Subject: Self-driving delivery cabinet for wards

Hello,

We build ward equipment and sell it to hospitals. Porters spend much of a shift carrying medicine and meals, and isolation wards want fewer people at the door. We need a self-driving delivery robot: a locked cabinet that staff load, send off and unload. We expect to build 200 a year.

It carries 100 kg, half on each of two levels, in at least 140 litres, and takes 300 × 400 mm trays. It drives at 1.2 m/s, climbs dry ramps of 1 in 12 and crosses 10 mm sills. One charge lasts an 8-hour shift, half of it driving.

Keep it within 700 mm wide, 900 mm long, 1,450 mm high and 140 kg empty. It must turn round inside a lift car of 1.1 × 1.4 m. Opened for loading, it may stand out no more than 300 mm further into the corridor.

It must stop by itself before a person in its path, with safety functions to ISO 13849-1, PL d. Only identified staff may open it. Without power, staff must still be able to open it and push it away.

People lean on things: allow 200 N on the top edge of the touch display and 100 N on a door, locked or fully open. Everything is wiped with disinfectant daily. Spills must wipe straight out, and the inside must be disinfected between rounds without staff.

Our wall docks give 29.4 V at 12 A through two contacts, 92 and 118 mm above the floor. The display head mounts on the VESA 75 pattern.

We assemble, wire and test in house and have a small machine shop. Regional suppliers cover castings, mouldings, machining, sheet metal, extrusions, printed parts, plastics fabrication, coatings, electronics and cable sets.

Regards,
Product management, ward equipment

---

## What a round asks of the machine

I allow 130 kg empty, so 230 kg laden, or 2,256 N.

- **Ramp, 1 in 12:** 187 N of slope plus 45 N of rolling drag (2% assumed) is 232 N. On two 200 mm wheels that is 232 × 0.1 / 2 = 11.6 N m each. Accelerating at 0.3 m/s² adds 3.5 N m.
- **Sill, 10 mm:** lifting the whole robot takes 230 × 9.81 × 0.01 = 23 J. At 0.6 m/s it has 41 J, so sills are taken rolling. From a stand, the front casters need about 0.75 × 937 = 703 N, and the motors' peak gives 600 N.
- **Cabinet:** 500 N on the floor and 500 N on the shelf.
- **Abuse:** 200 N on the display, 100 N on a door.

## Choices that shape the layout

| Question | Chosen | Alternative | Why it loses |
|---|---|---|---|
| Drive axle | mid-length | 250 mm further back | the front bumper is then 640 mm from the axle, a circle of at least 1.28 m; the lift is 1.1 m wide |
| Wheel loading | rockers | six wheels fixed to the chassis | casters on a 10 mm sill lift the drive wheels |
| | | sprung drive wheels | their grip does not grow with the payload |
| Wheel drive | motor in the hub | geared motor inboard | only 41 mm lies between battery tunnel and wheel carrier |
| Doors | two leaves | one leaf | it would stand out about 450 mm |
| Large covers | formed sheet | injection moulding | very large tools for 200 sets a year |

With the axle in the middle, the furthest corner is 471 mm away, so the robot turns in a 0.94 m circle.

## Grip that grows with the load

On each side a rocker pivots 135 mm ahead of the drive axle. It carries the drive wheel behind and a front caster 110 mm ahead. The rear casters are on the chassis. With the front caster trailing, the drive wheel takes 78/213 = 37% of the pivot's load, whatever the payload. Rubber buffers stop the rocker at 4.8° each way, which is 11 mm at the drive axle.

I estimate that the drive wheels carry 24 to 35% of the laden weight, depending on where the load lies. The climb then needs friction of 0.29 to 0.43, and a stop downhill at 0.8 m/s² 0.41 to 0.60, hence dry ramps only. The chassis still rests on four points, so a twisted floor can unload one rear caster.

## The drive wheel

| Per wheel | Needed | Available |
|---|---|---|
| Steady climb | 11.6 N m | 12 N m rated |
| Climb, accelerating | 15.1 N m | 30 N m peak |
| Parked on the ramp | 9.4 N m | 12 N m brake |
| Speed | 1.2 m/s | 115 rpm, 1.2 m/s |

The stator is keyed to a fixed axle. The magnet ring is bonded in the rim, which runs on two 6004 bearings. At the carrier, the axle has 17 mm flats and an 11 mm cable bore. With 395 N at 70 mm it sees about 44 MPa, and three times that under shock, which suits 42CrMo4 with its yield of about 750 MPa.

The brakes are spring-applied, so they hold without power. One handle at the rear releases both through cables.

## A cabinet that wipes out

The cabin is 440 mm wide, 627 mm deep and 575 mm high: 158 litres. It is stainless steel, because ultraviolet light attacks many plastics. The floor has no holes and is flush with the door opening, whose lower corners are square, as rounded ones would hold back a spill. The doors' own lower corners are rounded at 40 mm and still cover the gasket by 3.6 mm. A UV-C lamp stands upright behind the shelf and reaches both levels. Its supply runs in series through the safety relay and both door switches.

The floor is 2 mm sheet. In 1.5 mm I estimate that it would bear only about 500 N; 2 mm bears about 500 × (2 / 1.5)² = 890 N. The shelf too would bear about 500 N with ribs 20 mm deep. At 35 mm, ribs and turned-down edges together have a section modulus of 1,539 mm³ instead of 775 mm³, for about 990 N. The deeper ribs cost light: with the shelf at its middle height, about half of its underside gets none directly from the lamp, where 20 mm ribs would shade about a quarter.

The leaves stand out by up to 214 mm as they swing. A 100 N push at the free edge of an open leaf, 265 mm from the hinge, puts 100 × 265 / (2 × 18) = 736 N on each of its two stop pins. Each pin is therefore held at both ends in a welded bracket. The door pan is 2.5 mm sheet: I estimate that 1.5 mm would yield from about 60 N, and 2.5 mm from about 60 × (2.5 / 1.5)² = 167 N.

A 100 N pull at the free edge of a locked leaf puts 100 × 265 / 216 = 123 N on its bolt, and the lock's lower edge then presses on the lintel with about 150 N. Plain 1.5 mm sheet is doubtful there, so a folded brace stands on each side of each lock, welded to the lintel and, by its foot, to the cabin's ceiling. Over the 38 mm between two braces the lintel sees 900 N mm, which is 96 MPa in a strip 25 mm high.

A fingerprint and card reader in the fascia identifies staff, and geared motors then lift the slam bolts. A key cylinder at the rear draws both bolts by cable.

The neck is 5 × 100 mm steel. With 200 N at the head's top edge, 245 mm from its bend, it sees 49,000 / 417 = 118 MPa. The head's bezel is aluminium: I estimate that ABS would yield from about 140 N, and 6061-T6, with 240 MPa against 40 MPa, from about 840 N.

## Stopping for people

A safety scanner looks out of a slot across the front. From 1.2 m/s, with 0.2 s response and 0.8 m/s² from the motors, the stop takes 0.24 + 0.90 = 1.14 m. The field is 1.5 m. A floor camera looks for drops and low objects, and switch edges guard both ends.

On the brakes alone, 240 N and rolling drag give (240 + 45) / 230 = 1.24 m/s². With the whole load in the front half, I estimate that the rear casters lift at 1.7 m/s². That margin sets how far forward the pivots lie, and how strong the brakes may be: 16 N m would give (320 + 45) / 230 = 1.59 m/s², only 7% less, while 12 N m still holds the ramp's 9.4 N m.

## A shift on one charge

The dock's 29.4 V suits a 25.2 V, 60 Ah pack: 1,512 Wh. Using 80% at an average of 142 W gives 8.5 hours.

## What the main families are made from

| Pieces | Material | Process and what it asks |
|---|---|---|
| Hood, surround, skirts, rear cover, wheel covers, door skins, head shell | ABS | formed sheet, trimmed; draft and round corners |
| Fascia | PC | formed, routed |
| Head bezel | aluminium 6061-T6 | milled from plate, painted; its ABS bosses are bonded with epoxy |
| Neck shroud | ABS | injection moulded, drawn to the rear |
| Flat panels, ribs, blocks | ABS | cut or sawn; ribs and blocks cemented |
| Camera bezel, grip cups | PA12 | powder printed |
| Cabin, door pans, hinge brackets | stainless 304 | laser cut, folded, welded |
| Base, neck, tower | steel S235 | laser cut, folded; base welded, then coated |
| Deck, trays, tie bars | aluminium 5052-H32 | laser cut, some folded |
| Posts, rails | aluminium 6063-T6 | slot profile, sawn and drilled |
| Axles | 42CrMo4 | turned, seats ground together |
| Rims, hub covers | aluminium 6061-T6 | turned |
| Carriers, hinge arms | aluminium 6061-T6 | milled |
| Charging strips | copper | cut, bent, nickel plated |

Motors, brakes, casters, battery, scanner, locks, computers and safety relay are bought.

## Cables, assembly and service

Motor and brake cables hang in loops for the rockers' swing. The main harness rises behind the cabin through a slot in the deck. Release cables bend no tighter than ten diameters.

The welded base comes first, then the rockers with their wheels, the electronics, deck and frame. The finished cabin slides in from the front and is shimmed. Doors, roof electronics, covers and head follow. To change the battery, the fitter removes four screws from the rear skirt and four from the dock plate, unplugs the leads, then slides the pack out while the robot stands on its wheels.

## Against the brief

| Target | Verdict |
|---|---|
| 200 a year | processes suit it; not costed |
| 100 kg on two levels | to be tested; I estimate that the floor bears about 890 N and the shelf about 990 N, where 500 N with my usual margin of 1.5 asks for 750 N |
| 140 litres, 300 × 400 trays | met: 158 litres, 440 mm opening |
| 700 × 900 × 1,450 mm | met: 623 × 780 × about 1,310 mm |
| 140 kg empty | not shown: my estimate of 130 kg leaves only 7%; to be summed from the parts list and weighed |
| Turning in the lift | open: the 0.94 m circle fits, but the walls come within 0.16 m of the front, where the smallest scanner field is 0.6 m; a shorter one for slow turns is to be worked out |
| 1.2 m/s | met: 115 rpm on 200 mm wheels |
| 1 in 12 ramp | open: 11.6 of 12 N m rated leaves 3% on an assumed drag; drag and motor heating on the longest ramp to be measured, grip to be tested, at 0.5 m/s |
| 10 mm sills | to be tested, rolling; after a stop against one, a run-up has still to be programmed |
| 8 hours | uncertain: the calculated 8.5 exceeds it by 6%, on an estimated draw; to be measured on real rounds, and the pack enlarged if short |
| Open doors within 300 mm | met: 214 mm |
| Stopping for a person, PL d | ahead, 1.14 m within a 1.5 m field; scanner and safety relay rated PL d, whole chain to be calculated and validated; in reverse, at up to 0.1 m/s, only touch stops it safely, and the buyer must be asked whether that needs a rear scanner; missed in turns, as the sides have sonars only |
| Identified staff; use without power | met: card reader, key and brake release |
| 200 N on the display | strength met by estimate: the neck sees 118 of 235 MPa, and the bezel yields from about 840 N; toppling open: 200 N at 1.31 m make 262 N m, and the empty robot, if its centre of mass is over the drive axle, resists with about 130 × 9.81 × 0.218 = 278 N m; find its centre of mass, and move the rear casters back if need be |
| 100 N on a door | met by estimate: the pan yields from about 167 N, and the braced lintel sees 96 of about 210 MPa on a locked door |
| Wiping and disinfection | flush floor met, right into the opening's square lower corners; lamp dose, above all between the ribs under the shelf, and the ABS covers' resistance to disinfectant to be tested |
| Dock and VESA 75 | VESA 75 and contact heights met; the strips lie about 10 mm behind the rear switch edge, so the reach of the dock's contacts is to be tested |

The sides need switch edges too, and the safety relay must hold turns to a speed at which these stop the robot before it presses on anyone. Still to be worked out are that speed, the edges' shape over the bulging wheel covers and round the rear corners, and their inputs on the relay. None of this is in the model below yet, and it holds up the release.

design.py (build123d, millimetres) builds the pieces and their assembly, and ends with product, the parts list, where each made piece names the folder of its shop programs. Its other words: bodies: what moves as one, the first standing still; joins: how the copies of a body hold; joints: a tree, each at 0 in the pose drawn; stops: copies that meet at the end of a range; couples: gears, screws, belts and cables; rolls: how it runs on the floor; cables: drawn only; order: each copy with the way it comes from, and how far; show: about six seconds of the product at work; along: threaded on before the wire is fixed; carries: the load of its use; yearly: how many are made in a year; spec: the ratings, loads, sizes and flows of such a product; drives: what moves each axis; tools: tool points with their payload. Part 1 of 5:

FILE: design.py
"""Hospital delivery robot: a locked cabinet with two bowed doors on a differential-drive base."""

import math
from functools import cache

from build123d import *


BOTH = (1, -1)  # right, left
CORNERS = [(1, -1), (-1, -1), (1, 1), (-1, 1)]  # front right, front left, rear right, rear left
CLEAR = {3: 3.4, 4: 4.5, 5: 5.5, 6: 6.6, 8: 9}  # clearance holes, ISO 273 medium
PITCH = {3: 0.5, 4: 0.7, 5: 0.8, 6: 1, 8: 1.25, 10: 1.5}
CLINCH_HOLE = {3: 4.2, 4: 5.4, 5: 6.4, 6: 8.7}
INSERT_HOLE, INSERT_L, INSERT_DEPTH, LEAD_IN = {3: 4, 4: 5}, 8, 12, 0.5

# Outer body
FRONT, SIDE, TOP = -380, 302, 1080
NOSE_R, CORNER_R, FLANK, PILLAR_Y = 800, 45, 7, -205
REAR, REAR_PILLAR_Y, REAR_DRAFT = 380, 305, 3
WALL, SEAM, TAPE, RIM_PLAY = 3, 1, 0.1, 0.2
HEM_Z, TUCK, TUCK_Z, SLOT_Z = 44, 14, (108, 158), (175, 232)
PAD_X, PAD_RISE = (105, 135), 5
BUMPER_Z, BUMPER_PROUD, BUMPER_END_Y, BUMPER_CAP = (48, 72), 10, -272, (22, 32, 37)
BUMPER_LEAD_X, BUMPER_HOLE, REAR_BUMPER_X, REAR_BUMPER_LEAD_X = 30, 10, 250, 140
HOOD_Z, EAVE_Z, EAVE_H, HOOD_SIDE = 885, 1005, 35, 308
HOOD_ROWS = [(860, -0.5, 0, 45), (950, 1.2, 0, 45), (1012, 2.4, 8, 100), (1100, 22, 1.5, 140)]  # z, inset, set-back of the nose, front corner radius
BROW_R, BROW_RUN, HOOD_EDGE_R = 1000, 275, 16
FASCIA_Z, FASCIA_T, FASCIA_END_Y, FASCIA_ARCH = 955, 2, -310, (205, -205)
SENSOR_Z, WINDOW, WINDOW_Y, WINDOW_T = 1007, (236, 46), -352, 2
READER_X, READER, READER_HOLE = 186, (54, 44), (46, 36)
PANEL_X, PANEL_LAP, PANEL_Z, HOOK_Y = 293, 6, (258, 1008), 170
PANEL_RIB, PANEL_RIB_Y, PANEL_RIB_Z = (18, 12, 630), 150, 270
RING_AT, RING_R, RING_T, BOSS_R, ARCH_R = (50, 300), (192, 205), 12, (214, 248), 253
DISH_SCREWS, RING_LEAD, RING_LEAD_D, DISC_Z = [(a * 95, b) for b in (-25, 90) for a in BOTH], 178, 10, 8
DISH_PAD, DISH_LIFT, KEEPER, MAGNET = (150, 170), 0.5, (20, 4), (15, 4)
SONAR_D, SONAR_PITCH, SONAR_DEPTH = 16, 22, 14
FRONT_SONAR, SIDE_SONAR = (203, 254), (-232, 711)
REAR_SONAR, REAR_CAMERA, REAR_CAMERA_Z = (130, 203), (90, 25, 22), 300

# Doors
DOOR_X, DOOR_Z, DOOR_BACK, DOOR_WALL, DOOR_GAP = 245, (280, 925), -331, 2.5, 1
DOOR_ARCH_R, DOOR_FOOT_R, DOOR_TOP_R, DOOR_DRAFT = 1200, 40, 15, 1.5  # flat and tight enough below to cover the gasket's corners
GRIP_X, GRIP_H, GRIP_DEPTH, GRIP_RISE = 110, 20, 30, 8
SCOOP_X, SCOOP_Z, SCOOP_DEPTH = (70, 91), (825, 912), 4  # the field under the recess: half width and height, where it runs out and at its head
LEDGE_SHARE = 0.75  # of the wall, by which the inside of the recess's ledge drops
CUP_AT, CUP, CUP_DEPTH, CUP_WALL = (37, -360), (50, 16), 14, 2  # finger cup in the ledge of the recess
JAMB_GAP, JAMB_LIP, JAMB_DRAFT, JAMB_R, SILL_FALL, SILL_SEAM = 3, 1, 10, 7, 8, (1.5, 1)
NOTCH, NOTCH_R = (DOOR_X + 9.5, DOOR_Z[1] + 4), 20
PAN_T, RIB_T, RIB_X, RIB_Z, RIB_SCREW_X, RIB_RELIEF = 2.5, 12, (8, 212), (390, 630, 870), (40, 185), 1
HINGE, HINGE_Z, SWING = (266, -322), (440, 760), 105
ARM_R, ARM_FOOT_R, ARM_H, ARM_ANGLE, KNUCKLE_R = (23, 30), 32.5, 22, 42, 7
ARM_SCREW_X, ARM_SCREW_Z, ARM_THREAD, KNUCKLE_BORE = -28, 6, 8, 8
DOUBLER, DOUBLER_X, SEAM_SEAL, SEAM_SEAL_Y = (130, 40, 4), 241.5, (6, 590, 1.5), -338
HINGE_T, HINGE_GAP, HINGE_PIN_D, STOP_R, HINGE_PLATE, HINGE_TAB = 4, 25, 6, 18, (26, 102), (12, 3.5)
HINGE_SCREW_Z, DOWEL_Z, DOWEL, DOWEL_SEAT, DOWEL_HOLE = 28, 42, (6, 24), 5.98, 6.1  # the dowel is tight in the hinge plate, and slips into the post
LOCK_X, LOCK_Y, LOCK_Z, LOCK_SCREW_Z, THROW, STRIKE_Z = 50, -308, (912, 967), (936, 958), 10, 901
LINTEL_Z, EJECTOR_X, SWITCH_X, STRIKE_T, LOCK_PULL_Z = 909, 180, 100, 2, 947  # the ejector stands nearer the hinge than the switch, so that a freed leaf reads open
DOOR_SWITCH, SWITCH_SCREW_X = (36, 22, 13), 11

# Head
HEAD, HEAD_R, HEAD_LEAN, HEAD_FOOT, BEZEL_T = (420, 250), 34, 32, (-128, 1099), 4
DISPLAY, DISPLAY_UP = (292, 156), 14
HEAD_DEPTH, HEAD_BOSS, VESA, HEAD_BORE = 32, (175, 88), 75, 30  # VESA 75 mount
SCREEN_PC_X, SCREEN_PC, HEAD_PLATE, HEAD_PLATE_T = 100, (110, 80), (370, 200), 2.5
NECK_T, NECK_W, NECK_END_Y, NECK_PAD, NECK_SCREWS, NECK_BORE_Y = 5, (100, 150), 30, 178, [(a * 62, y) for y in (-50, 6) for a in BOTH], -22
NECK_SLEEVE_D, NECK_LUG_H = 10, 36
SHROUD_TOP, SHROUD_WALL, SHROUD_SCREW = 1250, 2.5, (30, 26)
SHROUD_ROWS = [(1050, 188, 60, 30), (1270, 118, 34, 22)]  # z, width, rear face, corner radius

# Chassis
PLATE_Z, PLATE_T, PLATE_INSET = 44, 4, 20
PIVOT_Y, PIVOT_D, LUG_T, LUG_R, LUG_GAP, LUG_FOOT = -135, 12, 6, 16, 58, 20  # the rockers' pivots, so far forward that the brakes cannot tip a nose-heavy load about them
TUBE, TUBE_WALL, TUBE_R, TUBE_HALF, TUBE_BACK = (40, 20), 2, 3, 224, -105
WEB_X, WEB_T, WEB_END_Y, WEB_FLANGE, WEB_VENT_D, WEB_VENT_Y = 90, 4, 335, 32, 40, (0, 70, 140, 210)
FRONT_CASTER_Y, REAR_CASTER, FRONT_WELL_R, REAR_WELL_R = -245, (185, 250), 90, 86
CASTER_D, CASTER_W, CASTER_Z, TRAIL, CASTER_HOLES = 100, 32, 126, 32, 64
CASTER_PLATE, CASTER_PLATE_T, CASTER_SPACER_X = (556, 90), 8, 266
FLOOR_Z = PLATE_Z + PLATE_T
BAY_Z = CASTER_Z + CASTER_PLATE_T
DECK_Z, DECK_T, DECK_INSET, SPACER_D, MID_SPACER_Y = SLOT_Z[1], 5, 7, 20, -190
DECK_TOP = DECK_Z + DECK_T
TRUNK_Y, TRUNK_SLOT, DECK_VENT, DECK_VENT_AT = 345, (210, 24), (90, 8), (150, 125)  # the vents lie ahead of the electrics
FLOOR_CAMERA, FLOOR_CAMERA_TILT, FLOOR_CAMERA_UP, FLOOR_CAMERA_NOTCH = (70, 17, 12), 40, 4.5, (80, -345)  # it looks down through the scanner slot
FLOOR_BRACKET, FLOOR_BRACKET_T, FLOOR_BRACKET_Y, FLOOR_BRACKET_SCREW = (46, 30, 16), 1.5, -350, (15, 20, 9.5)  # across, behind its bend, and up its slope
LINER_Y, LINER_SCREWS = -209, [(x, -188) for x in (-210, -80, 80, 210)]
BLOCK, BLOCK_HOLE = (24, 26, 16), 15  # bonded block: along the cover, out from it, thick
SKIRT_BLOCKS = dict(nose_x=62, flank_y=-219)
SKIRT_BRACKET, SKIRT_BRACKET_T, SKIRT_SCREW_AT, SKIRT_HOLE = (84, 112), 3, (32, 96), 38
SCANNER_Y, SCANNER_D, SCANNER_FOOT_D, SCANNER_CAP_D = -310, 68, 84, 76
SCANNER_BODY, SCANNER_HOLES, SCANNER_FEET, SCANNER_PLAY = 106, 70, [(65, -8), (-65, -8), (0, 75)], 3
SCANNER_BRACKET_T, SIDE_BRACKET_T, PILLAR_PLATE_T, CAMERA_BRACKET_T = 3, 4, 3, 2
BATTERY, STRAP_Y, STRAP_T, BATTERY_PAD = (176, 400, 74), -50, 3, (140, 30, 6)
DOCK_PLATE, DOCK_PLATE_T, DOCK_PLATE_SCREWS, BATTERY_STOP, BATTERY_STOP_AT = (244, 80), 4, (113, 24), (25, 42), (72, 70)

# Drive wheel, along its axle from the middle of the tread
TRACK, WHEEL_D, RIM_D, RIM_BORE, RIM_STEP, RIM_W = 470, 200, 164, 148, 146, 46
HUB_D, HUB_T, HUB_PCD, HUB_BOSS, SPIGOT = 172, 5, 156, 54, 2
BEARING, BEARING_AT = (20, 42, 12), 13  # 6004
AXLE_FROM, AXLE_SEAT, AXLE_COLLAR, AXLE_FLATS, AXLE_BORE, KEY_W, KEY_FLOOR, STATOR_HUB = -100, 24, 27, 17, 11, 6, 10.2, 11
MOTOR_LEAD_D, LEAD_SLOT_W, CHANNEL_FLOOR = 9, 10, 1
STATOR_D, ROTOR_W, ENCODER_RING, READ_HEAD, READ_HEAD_R, READ_HEAD_SUNK = 134, 30, (76, 3), (10, 16, 12), 33, 2
SLEEVE_D, SLEEVE_END, SLEEVE_FLATS, SEAL = 40, -51, (36, 14), (30, 5)
BRAKE_D, BRAKE_W, BRAKE_SCREWS = 110, 32, [(a * 45, b * 19) for a, b in CORNERS]
LEVER_AT, LEVER_L, LEVER_SWING = (58, 19), 42, 12  # the hand release: its pivot's radius and place along the brake
CARRIER_H, CARRIER_W, CARRIER_BOSS, CARRIER_NOSE, CARRIER_WAIST, CARRIER_TAIL = 52, 30, 55.5, 27, (-110, -90), (54, 84, 8)  # tail: from, to, top
CLAMP, CLAMP_SCREWS, BUSH = (54, 14), (19, 8), (14, 22, 1, 17)  # bush: outside, flange, its thickness, length
ROCKER_T, ROCKER_END_Y, ROCKER_SCREWS, BUFFER, BUFFER_Y = 10, -70, [(-17, PIVOT_Y - 17), (17, PIVOT_Y - 17), (0, -84)], (20, 8), 72
THREAD_L = dict(hub=10, brake=10, clamp=14, rocker=18, spacer=20, profile=24)
AXLE_Z = WHEEL_D / 2
CARRIER_FACE = AXLE_FROM + CARRIER_W
CARRIER_X = TRACK / 2 + AXLE_FROM + CARRIER_W / 2
FRONT_CASTER = (CARRIER_X, FRONT_CASTER_Y)

# Frame and cabin
PROFILE, POST_X, POST_Y, POST_TOP, RAIL_Y = 30, 238, (-275, 292), 895, 128  # 30 x 30 slot 8 profile
CABIN_X, CABIN_T, CABIN_FLOOR_T, SHIM, RAIL_SPACER = 220, 1, 2, (20, 2), (25, 8.4, 20)
FRAME_Y, FRAME_T, OPENING_TOP, OPENING_R, GASKET, WALL_SCREW_Z = -323, 1.5, 880, (0, 15), (10, 8), (370, 780)
LINTEL_BRACE, LINTEL_BRACE_T, LINTEL_BRACE_X = (28, 60, 8, 5, 10), 2, (31, 69)  # deep, high, its blunt ends, the corner cut out for the weld, and its foot
LEDGE, LEDGE_Y, LEDGE_Z, SHELF_T, SHELF_RIB_Y, SHELF_RIB_H = 20, (-290, 260), (480, 590, 700), 1.5, (-145, -5, 135), 35
PILLAR_Z, PILLAR_SCREW_X, STANDOFF_Z = (340, 640), 274, (330, 580, 830)
ROOF_T, ROOF_X, ROOF_Y, ROOF_LIP = 2.5, 284, (-290, 335), 25
HOOD_POST, TOWER_X, TOWER_Y, TOWER_T = (200, 321), 80, (-72, 28), 3
TIE_BAR, TIE_BAR_T, TIE_BAR_Z, FRAME_WASHER = (215, 30, 33), 2, (480, 650, 780), (24, 8.4, 2)
CABIN_Z, TOP_RAIL_Z = DECK_TOP + 2 * PROFILE + RAIL_SPACER[2], POST_TOP - RAIL_SPACER[2] - PROFILE / 2
OPENING = (CABIN_X, CABIN_Z + CABIN_FLOOR_T, OPENING_TOP)  # flush with the floor, so that a spill is wiped straight out
CABIN_Y = (FRAME_Y + FRAME_T, POST_Y[1] + PROFILE / 2)
ROOF_Z = POST_TOP + PROFILE
ROOF_TOP = ROOF_Z + ROOF_T

# Electrics
TRAY_X, TRAY_Y, TRAY_T, TRAY_LIFT, TRAY_SCREWS = 200, (170, 310), 3, 5, [(a * 192, y) for y in (235, 265) for a in BOTH]
TRAY_NOTCH, RESISTOR_AT, RESISTOR, SPLITTER = (165, 298), (33, 205), (14, 28, 14), (16, 26, 12)  # the notches leave room for the isolator
TRAY_TOP = BAY_Z + TRAY_LIFT + TRAY_T
DRIVER_AT, DRIVER, CONTACTORS_AT, FUSES_AT = (-108, 227), (150, 97, 32), [(3, 273), (3, 205)], [(95, 291), (-95, 291)]
COMPUTER_AT, COMPUTER, RELAY_AT, LAMP_Z, LAMP_LEAD_X = (-160, 170), (170, 130, 55), (175, 250), 590, 130
CAMERA, CAMERA_Y, CAMERA_SCREW_X, CAMERA_FOOT_Y = (200, 25, 30), -334, 70, -268
PANEL_HOLE, PANEL_FLAT = 22.5, 10  # 22 mm panel hole, IEC 60947-5-1
STOP_AT, RESET_AT, FAN_Z, FAN, SPEAKER_X, SWITCH_AT, AERIAL_AT = (145, 90), (218, 880), 960, 60, 110, (205, 135), (230, 60)
ISOLATOR_BODY, ISOLATOR_POLE = (64, 50, 55), (18, 16)  # terminals to each side, and from pole to pole
SERVICE_X, SERVICE_SCREW_X, RELEASE_WINDOW, HANDLE_AT, HANDLE_L, HANDLE_SWING = 170, 24, (40, 136), (364, 667), 100, 60  # brake release and key cylinder
STRIP_Z, STRIP, STRIP_SCREW_Y, DOCK_SCREW_X = (92, 118), (108, 14, 1.5), 356, 30  # contacts centred 105 above the floor
BOARD_T, BOARD_LIFT, BOARD_MARGIN = 1.6, 10, 5
POWER_AT, POWER_BOARD = (112, 223), (130, 90)
POWER_PLUGS = dict(battery=(-44, 35), dock=(-14, 35), socket=(16, 35), relay=(44, 35), computer=(-44, -36), scanner=(-14, -36), locks=(16, -36), controller=(44, -36), logic=(-56, -14))
CONTROLLER_AT, CONTROLLER_BOARD = (30, 210), (120, 90)
CONTROLLER_PLUGS = dict(supply=(-42, 38), drives=(-21, 38), battery=(0, 38), sonar5=(21, 38), sonar6=(42, 38), sonar1=(-42, -38), sonar2=(-21, -38), sonar3=(0, -38), sonar4=(21, -38),
                        relay=(42, -38), computer=(-50, 0), locks=(44, 0))
LOCK_BOARD_AT, LOCK_BOARD = (185, 100), (110, 80)
LOCK_PLUGS = dict(supply=(-34, 33), ring1=(-12, 33), ring2=(12, 33), fan=(36, 33), lock1=(-36, -33), lock2=(-18, -33), lamp=(0, -33), switch1=(18, -33), switch2=(36, -33), controller=(-38, 0), relay=(44, -4))


def tan(a):
    return math.tan(math.radians(a))


def sin(a):
    return math.sin(math.radians(a))


def cos(a):
    return math.cos(math.radians(a))


def grid(x, y, at=(0, 0)):
    """Four points, x and y to each side of at."""
    return [(at[0] + a * x, at[1] + b * y) for a, b in CORNERS]


def slab(x, y, z):
    """A box between two values on each axis."""
    return Solid.make_box(x[1] - x[0], y[1] - y[0], z[1] - z[0], Plane((x[0], y[0], z[0])))


def facing(y):
    """The plane across the robot at y, seen from the front: x to the right, z up."""
    return Plane.XZ.offset(-y)


def at(point, way):
    """A place at point whose z points along way."""
    return Location(Plane(point, z_dir=way))


def bore(places, d, depth):
    """Round cutters that go depth into the work at each place."""
    return [place * Solid.make_cylinder(d / 2, depth, Plane((0, 0, -depth))) for place in places]


def drilled(places, d, depth):
    """Blind holes that end in the drill's point."""
    point = d / 2 / tan(59)
    drill = Solid.revolve(Face(Wire.make_polygon([(0, 0, 0), (d / 2, 0, 0), (d / 2, 0, -depth), (0, 0, -depth - point)])), 360, Axis.Z)
    return [place * drill for place in places]


def tapped(places, d, depth):
    """Blind threads, drilled four pitches deeper."""
    return bore(places, d, depth) + drilled(places, round(d - PITCH[d], 1), depth + 4 * PITCH[d])


def folded(points, t):
    """Section of a sheet t thick whose middle runs through points, bent at an inside radius of t."""
    with BuildSketch() as s:
        with BuildLine():
            FilletPolyline(*points, radius=1.5 * t)
        trace(line_width=t)
    return s.sketch


def turned(points):
    """A body of revolution about z from its (radius, z) section."""
    with BuildPart() as p:
        with BuildSketch(Plane.XZ):
            Polygon(*points, align=None)
        revolve(axis=Axis.Z)
    return p.part


UP, DOWN, BACK, FORE = (0, 0, 1), (0, 0, -1), (0, 1, 0), (0, -1, 0)
ON_FLOOR = (Align.CENTER, Align.CENTER, Align.MIN)
HANGING = (Align.CENTER, Align.CENTER, Align.MAX)
WIDE = (-400, 400)


# ---------------------------------------------------------------- Outlines and bodies of the skin


def nose_y(x, inset=0):
    return FRONT + NOSE_R - math.sqrt((NOSE_R - inset) ** 2 - x * x)


def flank_x(y, inset=0):
    return SIDE + (y - PILLAR_Y) * tan(FLANK) - inset / cos(FLANK)


def rear_x(y, inset=0):
    return SIDE - (y - REAR_PILLAR_Y) * tan(REAR_DRAFT) - inset / cos(REAR_DRAFT)


def nose_corner(inset, back=0):
    y = FRONT
    for _ in range(12):
        y = nose_y(flank_x(y, inset), inset) + back
    return flank_x(y, inset), y


def on_nose(x, z, inset=0):
    """Places on the skin: z points out of it, y up."""
    y = nose_y(x, inset)
    out = Vector(x, y - FRONT - NOSE_R, 0).normalized()
    return Location(Plane((x, y, z), x_dir=Vector(UP).cross(out), z_dir=out))


def on_flank(s, y, z, inset=0):
    out = Vector(s * cos(FLANK), -sin(FLANK), 0)
    return Location(Plane((s * flank_x(y, inset), y, z), x_dir=Vector(UP).cross(out), z_dir=out))


def on_rear(x, z, inset=0):
    return Location(Plane((x, REAR - inset, z), x_dir=(-1, 0, 0), z_dir=BACK))


def on_side(s):
    """The middle of the light ring, on the side panel."""
    return Location(Plane((s * (PANEL_X + WALL), *RING_AT), x_dir=(0, s, 0), z_dir=(s, 0, 0)))


def on_fascia(x):
    (z0, a0, b0, _), (z1, a1, b1, _) = HOOD_ROWS[1:3]
    share = (SENSOR_Z - z0) / (z1 - z0)
    lean = math.degrees(math.atan((a1 + b1 - a0 - b0) / (z1 - z0)))
    return Pos(0, b0 + (b1 - b0) * share, 0) * on_nose(x, SENSOR_Z, a0 + (a1 - a0) * share - FASCIA_T - 2 * TAPE) * Rot(-lean, 0, 0)


def front_plan(inset, end=PILLAR_Y + 25):
    """The bowed front with its two flanks, as far back as end."""
    x, y = nose_corner(inset)
    with BuildSketch() as s:
        with BuildLine():
            ThreePointArc((-x, y), (0, FRONT + inset), (x, y))
            Polyline((x, y), (flank_x(end, inset), end), (-flank_x(end, inset), end), (-x, y))
        make_face()
        fillet(s.vertices().group_by(Axis.Y)[0], CORNER_R - inset)
    return s.sketch


def rear_plan(inset, end=REAR_PILLAR_Y - 25):
    y = REAR - inset
    with BuildSketch() as s:
        Polygon((rear_x(end, inset), end), (rear_x(y, inset), y), (-rear_x(y, inset), y), (-rear_x(end, inset), end), align=None)
        fillet(s.vertices().group_by(Axis.Y)[-1], CORNER_R - inset)
    return s.sketch


def full_plan(inset):
    (x, y), back = nose_corner(inset), REAR - inset
    right = [(x, y), (flank_x(PILLAR_Y, inset), PILLAR_Y), (flank_x(PILLAR_Y, inset), REAR_PILLAR_Y), (rear_x(back, inset), back)]
    with BuildSketch() as s:
        with BuildLine():
            ThreePointArc((-x, y), (0, FRONT + inset), (x, y))
            Polyline(*right, *[(-u, v) for u, v in reversed(right)])
        make_face()
        fillet(s.vertices().group_by(Axis.Y)[0] + s.vertices().group_by(Axis.Y)[-1], CORNER_R - inset)
    return s.sketch


def hood_plan(inset, back, corner):
    x, y = nose_corner(inset, back)
    side, end = HOOD_SIDE - inset, REAR + WALL - inset
    knee = PILLAR_Y + (side - flank_x(PILLAR_Y, inset)) / tan(FLANK)
    with BuildSketch() as s:
        with BuildLine():
            ThreePointArc((-x, y), (0, FRONT + inset + back), (x, y))
            Polyline((x, y), (side, knee), (side, end), (-side, end), (-side, knee), (-x, y))
        make_face()
        fillet(s.vertices().filter_by_position(Axis.Y, knee - 1, knee + 1), 600 - inset)
        fillet(s.vertices().group_by(Axis.Y)[-1], CORNER_R - inset)
        fillet(s.vertices().group_by(Axis.Y)[0], corner - inset)
    return s.sketch


@cache
def hood_body(o):
    """The hood as a solid, o inside its show face. The brow falls toward the bowed front."""
    crown, run = NOSE_R - BROW_RUN, 340
    low = TOP - BROW_R + math.sqrt((BROW_R - o) ** 2 - run ** 2)
    with BuildPart() as p:
        loft([Pos(0, 0, z) * hood_plan(inset + o, back, r) for z, inset, back, r in HOOD_ROWS], ruled=True)
        with BuildSketch(Plane.YZ.shift_origin((0, FRONT + NOSE_R, 0))):
            with BuildLine():
                Polyline((-crown, TOP - o), (0, TOP - o), (0, 800), (-crown - run, 800), (-crown - run, low))
                RadiusArc((-crown - run, low), (-crown, TOP - o), BROW_R - o)
            make_face()
        revolve(axis=Axis((0, FRONT + NOSE_R, 0), UP), mode=Mode.INTERSECT)
        roof = [e for f in p.faces() if f.normal_at().Z > 0.9 for e in f.edges()]
        fillet([e for e in roof if sum(e.is_same(other) for other in roof) == 1], HOOD_EDGE_R - o)
    return p.part


def door_outline(grow, top=DOOR_Z[1], seam=None):
    """Both doors seen from the front, grown all round; with seam, the right one from there on."""
    x, r = DOOR_X + grow, DOOR_ARCH_R + grow
    left = -x if seam is None else seam
    foot = lambda u: (u, DOOR_Z[0] + DOOR_ARCH_R - math.sqrt(r * r - u * u))
    with BuildSketch() as s:
        with BuildLine():
            ThreePointArc(foot(left), foot((left + x) / 2), foot(x))
            Polyline(foot(x), (x, top + grow), (left, top + grow), foot(left))
        make_face()
        fillet([v for v in s.vertices() if abs(v.X) > x - 1 and v.Y < 500], DOOR_FOOT_R + grow)
        fillet([v for v in s.vertices() if abs(v.X) > x - 1 and v.Y > 500], DOOR_TOP_R + grow)
        if seam is not None:
            fillet(s.vertices().group_by(Axis.X)[0], 6 + grow)
    return s.sketch


@cache
def surround_body(o):
    deep, floor = 70, FRAME_Y - RIM_PLAY - WALL + o
    grow = JAMB_GAP + o / cos(JAMB_DRAFT) - o * tan(JAMB_DRAFT)
    on_bow = lambda v: abs(math.hypot(v.X, v.Y - FRONT - NOSE_R) - NOSE_R + o) < 0.05 and abs(v.X) < DOOR_X + 10
    with BuildPart() as p:
        extrude(Pos(0, 0, SLOT_Z[1] - 20) * front_plan(o), HOOD_Z - SLOT_Z[1] + 40, dir=UP)
        loft([facing(floor) * door_outline(grow, top=TOP), facing(floor - deep) * Pos(0, -SILL_FALL) * door_outline(grow + deep * tan(JAMB_DRAFT), top=TOP)], mode=Mode.SUBTRACT)
        fillet([e for e in p.edges() if SLOT_Z[1] < (e @ 0.5).Z < HOOD_Z and all(on_bow(e @ t) for t in (0, 0.5, 1))], JAMB_R - o)
        fillet([e for e in p.faces().filter_by(Plane.XZ).sort_by(Axis.Y)[0].edges() if (e @ 0.5).Z < HOOD_Z], 5 + o)
    return p.part


def skirt_rows(o):
    return [(HEM_Z - 15, TUCK + o), (TUCK_Z[0], TUCK + o), (TUCK_Z[1], o), (SLOT_Z[0] - 8 - o / 4, o), (SLOT_Z[0] + 10, 9 + o * 1.25)]


def pad_plan(inset):
    """The raised field in the middle of the front skirt."""
    a, far = PAD_X[0], 2 * PAD_X[1] - PAD_X[0]
    near, out = nose_y(a, inset), nose_y(far, inset + 2 * PAD_RISE)
    with BuildSketch() as s:
        with BuildLine():
            ThreePointArc((-a, near), (0, FRONT + inset), (a, near))
            Polyline((a, near), (far, out), (-far, out), (-a, near))
        make_face()
    return s.sketch


@cache
def front_skirt_body(o):
    pad = pad_plan(TUCK - PAD_RISE + o)
    with BuildPart() as p:
        loft([Pos(0, 0, z) * front_plan(inset) for z, inset in skirt_rows(o)], ruled=True)
        loft([Pos(0, 2 * PAD_RISE, BUMPER_Z[1] - 10) * pad, Pos(0, 0, BUMPER_Z[1] + 16) * pad, Pos(0, 0, TUCK_Z[1]) * pad], ruled=True)
    return p.part


@cache
def rear_skirt_body(o):
    with BuildPart() as p:
        loft([Pos(0, 0, z) * rear_plan(inset) for z, inset in skirt_rows(o)[:3] + [(SLOT_Z[0] + 10, o)]], ruled=True)
    return p.part


@cache
def rear_cover_body(o):
    with BuildPart() as p:
        extrude(Pos(0, 0, SLOT_Z[0] - 15) * rear_plan(o), EAVE_Z - SLOT_Z[0] + 30, dir=UP)
    return p.part


def grip_outline(low):
    """The finger recess seen from the front: a ledge low under the door's top, with a slanted end."""
    top, more = DOOR_Z[1], low - GRIP_H
    with BuildSketch() as s:
        Polygon((-20, top - low), (GRIP_X - GRIP_H + 0.4 * more, top - low), (GRIP_X + GRIP_H + 1.4 * more, top + GRIP_H), (-20, top + GRIP_H), align=None)
    return s.sketch


def scoop_outline(grow):
    """Seen from the front, its edge carries the slanted end of the finger recess on down the door."""
    (foot, head), (low, high), top = (x + grow for x in SCOOP_X), SCOOP_Z, DOOR_Z[1] + 10
    with BuildSketch() as s:
        with BuildLine():
            Polyline((head, high), (head, top), (-20, top), (-20, low - 10), (foot, low - 10), (foot, low))
            TangentArc((foot, low), (head, high), tangent=(0, 1))
        make_face()
    return s.sketch


def scoop(o):
    """What is sunk into the bow under the recess: a floor that leans back, and a bevel of 45 degrees."""
    (low, high), y, reach = SCOOP_Z, nose_y(SCOOP_X[1]) + o / cos(45), 10
    with BuildPart() as p:
        loft([facing(y + way * reach) * scoop_outline(-way * reach) for way in BOTH])
        with Locations((0, FRONT + NOSE_R, low)):
            Cone(NOSE_R - o + 2 * SCOOP_DEPTH, NOSE_R - o - 2 * SCOOP_DEPTH, 4 * (high - low), mode=Mode.SUBTRACT)
    return p.part


@cache
def door_body(o):
    sunk = scoop(o)
    grow = lambda y: -o - (DOOR_BACK - y) * tan(DOOR_DRAFT)
    with BuildPart() as p:
        loft([facing(y) * door_outline(grow(y), seam=DOOR_GAP / 2 - grow(y)) for y in (DOOR_BACK + 12, FRONT - 20)])
        with BuildSketch():
            with Locations((0, FRONT + NOSE_R)):
                Circle(NOSE_R - o)
        extrude(amount=TOP, mode=Mode.INTERSECT)
        fillet(p.faces().sort_by(Axis.Y)[0].edges(), 4 - o)
        loft([facing(FRONT + way * GRIP_DEPTH + o) * grip_outline(GRIP_H - way * GRIP_RISE + LEDGE_SHARE * o) for way in BOTH], mode=Mode.SUBTRACT)
        add(sunk, mode=Mode.SUBTRACT)
    return p.part


@cache
def wheel_cover_body(o):
    """About the ring's centre: z outward from the side panel, y up. Only the pad in the middle of its dish lies on the panel."""
    low, face, raised = [z - RING_AT[1] + 0.14 * o for z in TUCK_Z], WALL - o, WALL + DISH_LIFT - o
    tuck, reach = SIDE - TUCK - PANEL_X - WALL - o, ARCH_R + 20
    slope, dish, crest = RING_T / (BOSS_R[1] - BOSS_R[0]), RING_R[1] + 2 + 0.85 * o, BOSS_R[0] - 0.17 * o
    with BuildPart() as p:
        with BuildSketch(Plane.YZ):
            Polygon((-reach, -50), (reach, -50), (reach, raised), (low[1], raised), (low[0], tuck), (-reach, tuck), align=None)
        extrude(amount=reach, both=True)
        Cylinder(BOSS_R[0], 30, mode=Mode.SUBTRACT)
        with BuildSketch(Plane.XZ) as s:
            Polygon((0, -20), (crest + (face + RING_T + 20) / slope, -20), (crest, face + RING_T), (dish + 2, face + RING_T), (dish, raised),
                    (DISH_PAD[1], raised), (DISH_PAD[0], face), (0, face), align=None)
            fillet(s.vertices().group_by(Axis.Y)[-1].sort_by(Axis.X)[0], 4.5 - o)
            fillet(s.vertices().sort_by_distance((dish, raised))[0], 2.4 + o)
        revolve(axis=Axis.Z)
        Box(2 * reach, 2 * reach, 100, mode=Mode.INTERSECT)
    return p.part


@cache
def head_body(o):
    """z is the way the display looks, from the joint of the two halves."""
    past, bevel = 10, 20
    grow = past * tan(bevel) - o / cos(bevel)
    with BuildPart() as p:
        with BuildSketch(Plane.XY.offset(past)):
            RectangleRounded(HEAD[0] + 2 * grow, HEAD[1] + 2 * grow, HEAD_R + grow)
        extrude(amount=-(HEAD_DEPTH + past - o), taper=bevel)
        fillet(p.edges().group_by(Axis.Z)[0], 14 - o)
    return p.part


HEAD_AT = Pos(0, *HEAD_FOOT) * Rot(90 - HEAD_LEAN, 0, 0) * Pos(0, HEAD[1] / 2, -BEZEL_T)
FRONT_SONARS = [on_nose(s * FRONT_SONAR[0], FRONT_SONAR[1]) for s in BOTH]
SIDE_SONARS = [on_flank(s, *SIDE_SONAR) * Rot(0, 0, 90) for s in BOTH]
REAR_SONARS = [on_rear(s * REAR_SONAR[0], REAR_SONAR[1]) for s in BOTH]
FAN_SCREWS = grid(25, 25, (0, FAN_Z))
STOP_HOLES = [(s * STOP_AT[0], STOP_AT[1]) for s in BOTH]
SKIRT_SCREWS = [(s * SWITCH_AT[0] + a * SKIRT_SCREW_AT[0], SKIRT_SCREW_AT[1]) for s in BOTH for a in BOTH]
SKIRT_THREADS = [(a * SKIRT_SCREW_AT[0], SKIRT_SCREW_AT[1] - SWITCH_AT[1]) for a in BOTH]
KEY_AT, RELEASE_AT = (-SERVICE_X, TIE_BAR_Z[2]), (SERVICE_X, sum(TIE_BAR_Z[1:]) / 2)


def sonar_eyes(places):
    return [place * Pos(s * SONAR_PITCH / 2, 0, 1) for place in places for s in BOTH]


# ---------------------------------------------------------------- Covers


def hood_windows():
    """For the camera and the two readers, and the notch over the doors."""
    with BuildSketch() as s:
        with Locations((0, SENSOR_Z)):
            RectangleRounded(WINDOW[0] + 16, WINDOW[1] + 12, 12)
        with Locations([(a * READER_X, SENSOR_Z) for a in BOTH]):
            RectangleRounded(READER_HOLE[0] + 8, READER_HOLE[1] + 6, 6)
        with Locations((0, NOTCH[1])):
            RectangleRounded(2 * NOTCH[0], 100, NOTCH_R, align=(Align.CENTER, Align.MAX))
    return s.sketch


def make_hood():
    with BuildPart() as p:
        add(hood_body(0))
        add(hood_body(WALL), mode=Mode.SUBTRACT)
        split(bisect_by=Plane.XY.offset(HOOD_Z))
        with BuildSketch(Plane.YZ):
            Polygon((PILLAR_Y, 800), (REAR + 20, 800), (REAR + 20, EAVE_Z), (PILLAR_Y + EAVE_H, EAVE_Z), (PILLAR_Y, EAVE_Z - EAVE_H), align=None)
        extrude(amount=400, both=True, mode=Mode.SUBTRACT)
        extrude(facing(-300) * hood_windows(), 100, dir=FORE, mode=Mode.SUBTRACT)
        for points, d in ((NECK_SCREWS, NECK_SLEEVE_D + 0.5), ([(0, NECK_BORE_Y)], HEAD_BORE), (STOP_HOLES, PANEL_HOLE)):
            add(bore([Pos(x, y, TOP + 1) for x, y in points], d, 10), mode=Mode.SUBTRACT)
    return p.part


def fascia_waste():
    """All that lies behind the fascia's arched rear edge, seen from above."""
    (x, y), end = FASCIA_ARCH, FASCIA_END_Y
    with BuildSketch() as s:
        with BuildLine():
            ThreePointArc((-x, end), (0, y), (x, end))
            Polyline((x, end), (400, end), (400, 500), (-400, 500), (-400, end), (-x, end))
        make_face()
        fillet([v for v in s.vertices() if abs(abs(v.X) - x) < 1], 40)
    return s.sketch


def fascia_windows():
    with BuildSketch() as s:
        with Locations((0, SENSOR_Z)):
            SlotOverall(*WINDOW)
        with Locations([(a * READER_X, SENSOR_Z) for a in BOTH]):
            RectangleRounded(*READER_HOLE, 4)
    return s.sketch


def make_fascia():
    with BuildPart() as p:
        add(hood_body(-TAPE - FASCIA_T))
        add(hood_body(-TAPE), mode=Mode.SUBTRACT)
        split(bisect_by=Plane.XY.offset(FASCIA_Z))
        extrude(fascia_waste(), TOP + 50, dir=UP, mode=Mode.SUBTRACT)
        extrude(facing(-330) * fascia_windows(), 70, dir=FORE, mode=Mode.SUBTRACT)
    return p.part


def make_camera_bezel():
    with BuildPart() as p:
        with BuildSketch(facing(WINDOW_Y)):
            with Locations((0, SENSOR_Z)):
                SlotOverall(WINDOW[0] + 10, WINDOW[1] + 8)
        extrude(amount=30)
        add(hood_body(-TAPE / 2), mode=Mode.INTERSECT)
        for y, less in ((WINDOW_Y + 1, 11), (WINDOW_Y - 27, -2)):
            with BuildSketch(facing(y)):
                with Locations((0, SENSOR_Z)):
                    SlotOverall(WINDOW[0] - less, WINDOW[1] - less)
        loft(mode=Mode.SUBTRACT)
    return p.part


def make_camera_window():
    with BuildPart() as p:
        with BuildSketch():
            SlotOverall(WINDOW[0] + 6, WINDOW[1] + 4)
        extrude(amount=WINDOW_T)
    return p.part


def make_front_surround():
    """The seam between the doors runs on down its sill."""
    with BuildPart() as p:
        add(surround_body(0))
        add(surround_body(WALL), mode=Mode.SUBTRACT)
        add(slab(WIDE, (FRONT - 10, PILLAR_Y), (SLOT_Z[1], HOOD_Z - SEAM)), mode=Mode.INTERSECT)
        extrude(facing(-300) * door_outline(JAMB_LIP), 100, dir=FORE, mode=Mode.SUBTRACT)
        add(bore(sonar_eyes(FRONT_SONARS + SIDE_SONARS), SONAR_D, 8), mode=Mode.SUBTRACT)
        add(slab((-SILL_SEAM[0] / 2, SILL_SEAM[0] / 2), (FRONT - 1, FRONT + SILL_SEAM[1]), (SLOT_Z[1], DOOR_Z[0])), mode=Mode.SUBTRACT)
    return p.part


BUMPER_LEAD = (BUMPER_LEAD_X, nose_y(BUMPER_LEAD_X, TUCK), sum(BUMPER_Z) / 2)
REAR_BUMPER_LEAD = (REAR_BUMPER_LEAD_X, REAR - TUCK, sum(BUMPER_Z) / 2)


def make_front_skirt():
    with BuildPart() as p:
        add(front_skirt_body(0))
        add(front_skirt_body(WALL), mode=Mode.SUBTRACT)
        add(slab(WIDE, (FRONT - 10, PILLAR_Y), (HEM_Z, SLOT_Z[0])), mode=Mode.INTERSECT)
        add(bore([at(BUMPER_LEAD, FORE) * Pos(0, 0, 2)], BUMPER_HOLE, 8), mode=Mode.SUBTRACT)
    return p.part


def rear_skirt_windows():
    """For the isolator, the manual socket and the dock contacts, which stay on the chassis when the skirt comes off"""
    with BuildSketch() as s:
        with Locations([(a * SWITCH_AT[0], SWITCH_AT[1]) for a in BOTH]):
            Circle(SKIRT_HOLE / 2)
        with Locations((0, sum(STRIP_Z) / 2)):
            RectangleRounded(STRIP[0] + 16, 56, 5)
    return s.sketch


def make_rear_skirt():
    with BuildPart() as p:
        add(rear_skirt_body(0))
        add(rear_skirt_body(WALL), mode=Mode.SUBTRACT)
        add(slab(WIDE, (REAR_PILLAR_Y, REAR + 10), (HEM_Z, SLOT_Z[0])), mode=Mode.INTERSECT)
        extrude(facing(REAR - 25) * rear_skirt_windows(), 30, dir=BACK, mode=Mode.SUBTRACT)
        add(bore([on_rear(x, z, TUCK - 1) for x, z in SKIRT_SCREWS], CLEAR[4], 8) + bore([at(REAR_BUMPER_LEAD, BACK) * Pos(0, 0, 1)], BUMPER_HOLE, 8), mode=Mode.SUBTRACT)
    return p.part


def rear_cover_windows():
    """Grilles of the fan and the speakers, air inlets, and the openings of reset button, key cylinder, brake release and dock camera"""
    with BuildSketch() as s:
        with Locations((0, FAN_Z), (SPEAKER_X, FAN_Z), (-SPEAKER_X, FAN_Z)):
            with GridLocations(0, 9, 1, 5):
                SlotOverall(38, 5)
        with Locations((150, 380), (-150, 380)):
            with GridLocations(0, 12, 1, 6):
                SlotOverall(80, 5)
        with Locations(RESET_AT, KEY_AT):
            Circle(PANEL_HOLE / 2)
        with Locations(RELEASE_AT):
            RectangleRounded(*RELEASE_WINDOW, 5)
        with Locations((0, REAR_CAMERA_Z)):
            RectangleRounded(REAR_CAMERA[0] + 1, REAR_CAMERA[1] + 1, 4)
    return s.sketch


def make_rear_cover():
    with BuildPart() as p:
        add(rear_cover_body(0))
        add(rear_cover_body(WALL), mode=Mode.SUBTRACT)
        add(slab(WIDE, (REAR_PILLAR_Y, REAR + 10), (SLOT_Z[0] + SEAM, EAVE_Z - SEAM)), mode=Mode.INTERSECT)
        extrude(facing(REAR - 10) * rear_cover_windows(), 15, dir=BACK, mode=Mode.SUBTRACT)
        add(bore([on_rear(s * POST_X, z, -1) for s in BOTH for z in STANDOFF_Z], CLEAR[5], 8), mode=Mode.SUBTRACT)
        add(bore([on_rear(x, z, -1) for x, z in FAN_SCREWS], CLEAR[4], 8) + bore(sonar_eyes(REAR_SONARS), SONAR_D, 8), mode=Mode.SUBTRACT)
    return p.part


def make_slot_liner():
    """Floor and back wall of the scanner slot, with a flange under the deck."""
    floor, wall, top, end = SLOT_Z[0] - WALL / 2, LINER_Y + WALL / 2, DECK_Z - WALL / 2, LINER_Y + 33
    half = flank_x(LINER_Y - 2 * WALL, 8.5)
    with BuildPart() as p:
        extrude(Plane.YZ * folded([(FRONT, floor), (wall, floor), (wall, top), (end, top)], WALL), half, both=True)
        with BuildSketch():
            add(front_plan(8.5))
            with Locations((0, LINER_Y - 2 * WALL)):
                Rectangle(2 * half, 50, align=(Align.CENTER, Align.MIN))
            with Locations((0, SCANNER_Y)):
                Circle(SCANNER_FOOT_D / 2 + 1, mode=Mode.SUBTRACT)
            with Locations(LINER_SCREWS):
                Circle(CLEAR[4] / 2, mode=Mode.SUBTRACT)
        extrude(amount=DECK_TOP, mode=Mode.INTERSECT)
        add(slab((-15, 15), (LINER_Y - 1, end + 1), (DECK_Z - 10, DECK_TOP)), mode=Mode.SUBTRACT)
    return p.part


def dish_holes():
    with BuildSketch() as s:
        with Locations(DISH_SCREWS):
            Circle(CLEAR[4] / 2)
        with Locations((RING_LEAD, 0), (-RING_LEAD, 0)):
            Circle(RING_LEAD_D / 2)
    return s.sketch


def make_side_panel():
    """About the ring's centre, as the wheel cover."""
    with BuildPart() as p:
        with BuildSketch() as s:
            with Locations((0, PANEL_Z[0] - RING_AT[1])):
                Rectangle(REAR_PILLAR_Y - PILLAR_Y + 2 * PANEL_LAP, PANEL_Z[1] - PANEL_Z[0], align=(Align.CENTER, Align.MIN))
            chamfer(s.vertices().group_by(Axis.Y)[-1], 22)
            add(dish_holes(), mode=Mode.SUBTRACT)
        extrude(amount=-WALL)
    return p.part


EAVE_SECTION = [(0, 0), (1.5, 0), (HOOD_SIDE - PANEL_X - 2 * WALL, EAVE_H - SEAM), (0, EAVE_H - SEAM)]
EAVE_L = REAR_PILLAR_Y - PILLAR_Y - 2 * SEAM


def make_right_eave():
    """The bevel under the hood's side, from its lower front corner."""
    with BuildPart() as p:
        with BuildSketch(Plane.XZ):
            Polygon(*EAVE_SECTION, align=None)
        extrude(amount=EAVE_L, dir=BACK)
        split(bisect_by=Plane((0, 0, 0), z_dir=(0, 1, -1)))
    return p.part


def make_left_eave():
    with BuildPart() as p:
        add(mirror(make_right_eave(), Plane.YZ, mode=Mode.PRIVATE))
    return p.part


HOOK_SECTION = [(0, 0), (0, 32), (-4, 32), (-20, 10), (-20, -10), (-13, -10), (ROOF_X - ROOF_T - PANEL_X - 0.3, 0)]


def make_panel_hook():
    """Hangs the side panel on the roof tray's lip"""
    with BuildPart() as p:
        with BuildSketch(Plane.XZ):
            Polygon(*HOOK_SECTION, align=None)
        extrude(amount=RIB_T / 2, both=True)
    return p.part


def make_panel_rib():
    """Stiffens a side panel from its bracket up to its hooks"""
    with BuildPart() as p:
        Box(*PANEL_RIB, align=ON_FLOOR)
    return p.part


def wheel_cover_outline():
    half = ARCH_R
    with BuildSketch() as s:
        with BuildLine():
            ThreePointArc((half, 0), (0, half), (-half, 0))
            Polyline((-half, 0), (-half, HEM_Z - RING_AT[1]), (half, HEM_Z - RING_AT[1]), (half, 0))
        make_face()
    return s.sketch


def make_wheel_cover():
    with BuildPart() as p:
        add(wheel_cover_body(0))
        add(wheel_cover_body(WALL), mode=Mode.SUBTRACT)
        extrude(wheel_cover_outline(), 25, both=True, mode=Mode.INTERSECT)
        extrude(dish_holes(), 10, both=True, mode=Mode.SUBTRACT)
    return p.part

def make_light_ring():
    with BuildPart() as p:
        with BuildSketch():
            Circle(RING_R[1])
            Circle(RING_R[0], mode=Mode.SUBTRACT)
        extrude(amount=RING_T)
    return p.part


def make_ring_disc():
    with BuildPart() as p:
        Cylinder(RING_R[0] - 0.5, WALL, align=ON_FLOOR)
    return p.part


def make_cover_block():
    """Bonded behind a skirt by its face z = 0; the insert opens to -y"""
    with BuildPart() as p:
        Box(BLOCK[0], BLOCK[2], BLOCK[1], align=(Align.CENTER, Align.MIN, Align.MAX))
        add(drilled([at((0, 0, -BLOCK_HOLE), FORE)], INSERT_HOLE[4], INSERT_DEPTH), mode=Mode.SUBTRACT)
    return p.part


PILLAR_BLOCK_Y = POST_Y[0] + PROFILE / 2
PILLAR_SECTION = [(-12, 0), (-12, -BLOCK[2])] + [(flank_x(PILLAR_BLOCK_Y + y, WALL) - PILLAR_SCREW_X, y) for y in (-BLOCK[2], 0)]


def make_pillar_block():
    """Bonded in a pillar by its slanted face; the insert opens to +y"""
    with BuildPart() as p:
        with BuildSketch():
            Polygon(*PILLAR_SECTION, align=None)
        extrude(amount=BLOCK[0] / 2, both=True)
        add(drilled([at((0, 0, 0), BACK)], INSERT_HOLE[4], INSERT_DEPTH), mode=Mode.SUBTRACT)
    return p.part


HOOD_POST_D, HOOD_POST_L = 25, TOP - WALL - ROOF_TOP


def make_hood_post():
    with BuildPart() as p:
        Cylinder(HOOD_POST_D / 2, HOOD_POST_L, align=ON_FLOOR)
        add(drilled([at((0, 0, 0), DOWN)], INSERT_HOLE[4], INSERT_DEPTH), mode=Mode.SUBTRACT)
    return p.part


# ---------------------------------------------------------------- Head


def make_head_shell():
    floor = 5 - HEAD_DEPTH
    with BuildPart() as p:
        add(head_body(0))
        add(head_body(WALL), mode=Mode.SUBTRACT)
        split(bisect_by=Plane.XY, keep=Keep.BOTTOM)
        for points, d in ((grid(VESA / 2, VESA / 2), CLEAR[4]), (grid(*HEAD_BOSS), CLEAR[3]), ([(0, 0)], HEAD_BORE)):
            add(bore([Pos(x, y, floor) for x, y in points], d, 10), mode=Mode.SUBTRACT)
    return p.part


BEZEL_EDGE_R, DISPLAY_R = 3, 3.5


def bezel_outline():
    with BuildSketch() as s:
        RectangleRounded(*HEAD, HEAD_R)
        with Locations((0, DISPLAY_UP)):
            RectangleRounded(*DISPLAY, DISPLAY_R, mode=Mode.SUBTRACT)
    return s.sketch


def make_head_bezel():
    with BuildPart() as p:
        extrude(bezel_outline(), BEZEL_T)
        fillet(p.faces().sort_by(Axis.Z)[-1].outer_wire().edges(), BEZEL_EDGE_R)
    return p.part


HEAD_BOSS_D, HEAD_BOSS_L = 12, HEAD_DEPTH - WALL - HEAD_PLATE_T + RIM_PLAY


def make_head_boss():
    with BuildPart() as p:
        Cylinder(HEAD_BOSS_D / 2, HEAD_BOSS_L, align=ON_FLOOR)
        add(drilled([at((0, 0, 0), DOWN)], INSERT_HOLE[3], INSERT_DEPTH), mode=Mode.SUBTRACT)
    return p.part


SCREEN_PC_HOLES = grid(SCREEN_PC[0] / 2 - BOARD_MARGIN, SCREEN_PC[1] / 2 - BOARD_MARGIN, (SCREEN_PC_X, 0))


def make_head_plate():
    """Takes a push on the bezel from the four bosses to the neck"""
    with BuildPart() as p:
        with BuildSketch():
            RectangleRounded(*HEAD_PLATE, 10)
            with Locations(grid(*HEAD_BOSS)):
                Circle(CLEAR[3] / 2, mode=Mode.SUBTRACT)
            Circle(HEAD_BORE / 2, mode=Mode.SUBTRACT)
            with Locations(grid(VESA / 2, VESA / 2)):
                Circle(CLINCH_HOLE[4] / 2, mode=Mode.SUBTRACT)
            with Locations(SCREEN_PC_HOLES):
                Circle(CLINCH_HOLE[3] / 2, mode=Mode.SUBTRACT)
        extrude(amount=HEAD_PLATE_T)
    return p.part


def on_head(x, y, z):
    return (HEAD_AT * Pos(x, y, z)).position


def shroud_back(z, inside=0):
    """A place on the shroud's sloping rear face."""
    (z0, _, y0, _), (z1, _, y1, _) = SHROUD_ROWS
    return Location(Plane((0, y0 + (y1 - y0) * (z - z0) / (z1 - z0) - inside, z), x_dir=(-1, 0, 0), z_dir=(0, z1 - z0, y0 - y1)))


SHROUD_SCREWS = [shroud_back(TOP + SHROUD_SCREW[1], SHROUD_WALL) * Pos(s * SHROUD_SCREW[0], 0) for s in BOTH]


def make_neck():
    """A foot on the hood, folded back into the pad that the head is screwed to, and up into a lug for the shroud"""
    top, foot = on_head(0, NECK_PAD - HEAD[1] / 2, -HEAD_DEPTH - NECK_T / 2), TOP + NECK_T / 2
    knee = top.Y - (top.Z - foot) * tan(HEAD_LEAN)
    tip, lean = (shroud_back(TOP + NECK_LUG_H, SHROUD_WALL) * Pos(0, 0, -NECK_T / 2)).position, Plane(shroud_back(TOP)).y_dir
    heel = tip.Y - (tip.Z - foot) * lean.Y / lean.Z
    with BuildPart() as p:
        extrude(Plane.YZ * folded([(tip.Y, tip.Z), (heel, foot), (knee, foot), (top.Y, top.Z)], NECK_T), NECK_W[0] / 2, both=True)
        with BuildSketch(Plane.XY.offset(TOP)):
            with Locations((0, NECK_END_Y)):
                RectangleRounded(NECK_W[1], NECK_END_Y - NECK_SCREWS[0][1] + 12, 6, align=(Align.CENTER, Align.MAX))
        extrude(amount=NECK_T)
        add(bore([Pos(x, y, TOP + NECK_T) for x, y in NECK_SCREWS], CLEAR[6], NECK_T) + bore([Pos(0, NECK_BORE_Y, TOP + NECK_T)], HEAD_BORE, NECK_T), mode=Mode.SUBTRACT)
        add(bore([HEAD_AT * Pos(x, y, -HEAD_DEPTH) for x, y in grid(VESA / 2, VESA / 2)], CLEAR[4], NECK_T), mode=Mode.SUBTRACT)
        add(bore([HEAD_AT * Pos(0, 0, -HEAD_DEPTH)], HEAD_BORE, NECK_T) + bore(SHROUD_SCREWS, 4, NECK_T), mode=Mode.SUBTRACT)
    return p.part


SHROUD_FRONT, SHROUD_HEM = Plane(HEAD_AT).offset(-HEAD_DEPTH - 0.5), TOP + 0.4


@cache
def shroud_body(o):
    """Its sides and top open toward the front by the draft."""
    long, draft = 240, 1.5
    with BuildPart() as p:
        for z, width, end, r in SHROUD_ROWS:
            with BuildSketch(Plane.XY.offset(z)) as s:
                half, flare = width / 2 - o, long * tan(draft)
                Polygon((half, end - o), (-half, end - o), (-half - flare, end - long), (half + flare, end - long), align=None)
                fillet(s.vertices().group_by(Axis.Y)[-1], r - o)
        loft()
        split(bisect_by=Plane((0, NECK_END_Y, SHROUD_TOP - o), z_dir=(0, sin(draft), cos(draft))), keep=Keep.BOTTOM)
        fillet(p.faces().sort_by(Axis.Z)[-1].edges().sort_by(Axis.Y)[1:], 10 - o)
    return p.part


def neck_shroud_blank():
    with BuildPart() as p:
        add(shroud_body(0))
        add(shroud_body(SHROUD_WALL), mode=Mode.SUBTRACT)
        split(bisect_by=Plane.XY.offset(SHROUD_HEM))
        split(bisect_by=SHROUD_FRONT, keep=Keep.BOTTOM)
    return p.part


def make_neck_shroud():
    """Hides the neck behind the head; two screws hold it on the neck's lug"""
    with BuildPart() as p:
        add(neck_shroud_blank())
        add(bore([place * Pos(0, 0, 4) for place in SHROUD_SCREWS], CLEAR[4], 6), mode=Mode.SUBTRACT)
    return p.part


# ---------------------------------------------------------------- Doors

PAN_BACK = DOOR_BACK + PAN_T
STOP_PIN = (Rot(0, 0, ARM_ANGLE + SWING) * Pos(STOP_R, (ARM_R[1] - ARM_R[0] + HINGE_PIN_D) / 2)).position
HINGE_LIFT = (HINGE_GAP - ARM_H) / 2 - 1  # of a bracket's middle over its arm's, whose lower bush rests on the lower leaf
LEAF_Z, POST_FRONT = (HINGE_GAP + HINGE_T) / 2, POST_Y[0] - PROFILE / 2
SWITCH_SCREWS = [(SWITCH_X + s * SWITCH_SCREW_X, LINTEL_Z) for s in BOTH]
CUP_SLOPE = GRIP_RISE / GRIP_DEPTH
CUP_Z = DOOR_Z[1] - GRIP_H - LEDGE_SHARE * DOOR_WALL + (CUP_AT[1] - FRONT - DOOR_WALL) * CUP_SLOPE  # the underside of the ledge


def cup_outline(grow=0):
    with BuildSketch() as s:
        RectangleRounded(CUP[0] + 2 * grow, CUP[1] + 2 * grow, 6 + grow)
    return s.sketch


def make_right_door_skin():
    with BuildPart() as p:
        add(door_body(0))
        add(door_body(DOOR_WALL), mode=Mode.SUBTRACT)
        split(bisect_by=facing(DOOR_BACK - RIM_PLAY))
        extrude(Pos(*CUP_AT, CUP_Z) * cup_outline(), 8, both=True, mode=Mode.SUBTRACT)
    return p.part


def make_grip_cup():
    """Bonded under the slot in the ledge of a door's recess, it gives the fingers a wall to pull on"""
    with BuildPart() as p:
        extrude(cup_outline(CUP_WALL), CUP_DEPTH + CUP_WALL, both=True)
        extrude(cup_outline(), CUP_DEPTH, both=True, mode=Mode.SUBTRACT)
        split(bisect_by=Plane((0, 0, 0), z_dir=(0, -CUP_SLOPE, 1)), keep=Keep.BOTTOM)
    return p.part


def make_left_door_skin():
    with BuildPart() as p:
        add(mirror(make_right_door_skin(), Plane.YZ, mode=Mode.PRIVATE))
    return p.part


def make_door_pan():
    """The flat inside of a door; turned over, it serves the left one."""
    with BuildPart() as p:
        with BuildSketch():
            add(door_outline(0, seam=DOOR_GAP / 2))
            with Locations([(x, z) for x in RIB_SCREW_X for z in RIB_Z] + [(HINGE[0] + ARM_SCREW_X, z + s * ARM_SCREW_Z) for z in HINGE_Z for s in BOTH]):
                Circle(CLEAR[4] / 2, mode=Mode.SUBTRACT)
            with Locations(SWITCH_SCREWS):
                Circle(CLEAR[3] / 2, mode=Mode.SUBTRACT)
        extrude(amount=PAN_T / 2, both=True)
    return p.part


def make_hinge_doubler():
    """Welded inside the pan, it spreads the load of a door that is pushed against its stop; from its outer end."""
    length, height, t = DOUBLER
    with BuildPart() as p:
        with BuildSketch():
            RectangleRounded(length, height, 2, align=(Align.MAX, Align.CENTER))
            with Locations([(0, s * ARM_SCREW_Z) for s in BOTH]):
                SlotCenterToCenter(2 * (DOUBLER_X - HINGE[0] - ARM_SCREW_X), CLEAR[4], mode=Mode.SUBTRACT)
        extrude(amount=t / 2, both=True)
    return p.part


RIB_HOLES, RIB_PILOT = [at((x, 0, 0), BACK) for x in RIB_SCREW_X], (3.3, 14)


def door_rib_blank():
    with BuildPart() as p:
        with BuildSketch():
            with Locations((0, FRONT + NOSE_R - DOOR_BACK)):
                Circle(NOSE_R - DOOR_WALL - TAPE / 2)
            with Locations((RIB_X[0], 0)):
                Rectangle(RIB_X[1] - RIB_X[0], 60, align=(Align.MIN, Align.MAX), mode=Mode.INTERSECT)
        extrude(amount=RIB_T / 2, both=True)
    return p.part


def make_door_rib():
    with BuildPart() as p:
        add(door_rib_blank())
        add(drilled(RIB_HOLES, *RIB_PILOT), mode=Mode.SUBTRACT)
    return p.part


def top_door_rib_blank():
    """Its bow is set back behind the sunk field of the door."""
    low, high = SCOOP_Z
    sunk = SCOOP_DEPTH * (RIB_Z[-1] + RIB_T / 2 - low) / (high - low)
    with BuildPart() as p:
        add(door_rib_blank())
        with BuildSketch():
            Rectangle(SCOOP_X[1], 60, align=(Align.MIN, Align.MAX))
            with Locations((0, FRONT + NOSE_R - DOOR_BACK)):
                Circle(NOSE_R - DOOR_WALL - RIB_RELIEF - sunk, mode=Mode.SUBTRACT)
        extrude(amount=RIB_T, both=True, mode=Mode.SUBTRACT)
    return p.part


def make_top_door_rib():
    with BuildPart() as p:
        add(top_door_rib_blank())
        add(drilled(RIB_HOLES, *RIB_PILOT), mode=Mode.SUBTRACT)
    return p.part


def make_strike():
    """From the back of the door pan, at the height of its tongue."""
    t = STRIKE_T
    with BuildPart() as p:
        extrude(Plane.YZ * folded([(t / 2, 22), (t / 2, t / 2), (LOCK_Y - PAN_BACK + 10, t / 2)], t), 12, both=True)
        with BuildSketch():
            with Locations((0, LOCK_Y - PAN_BACK - 1.2)):
                RectangleRounded(16, 11, 1)
        extrude(amount=t, mode=Mode.SUBTRACT)
    return p.part
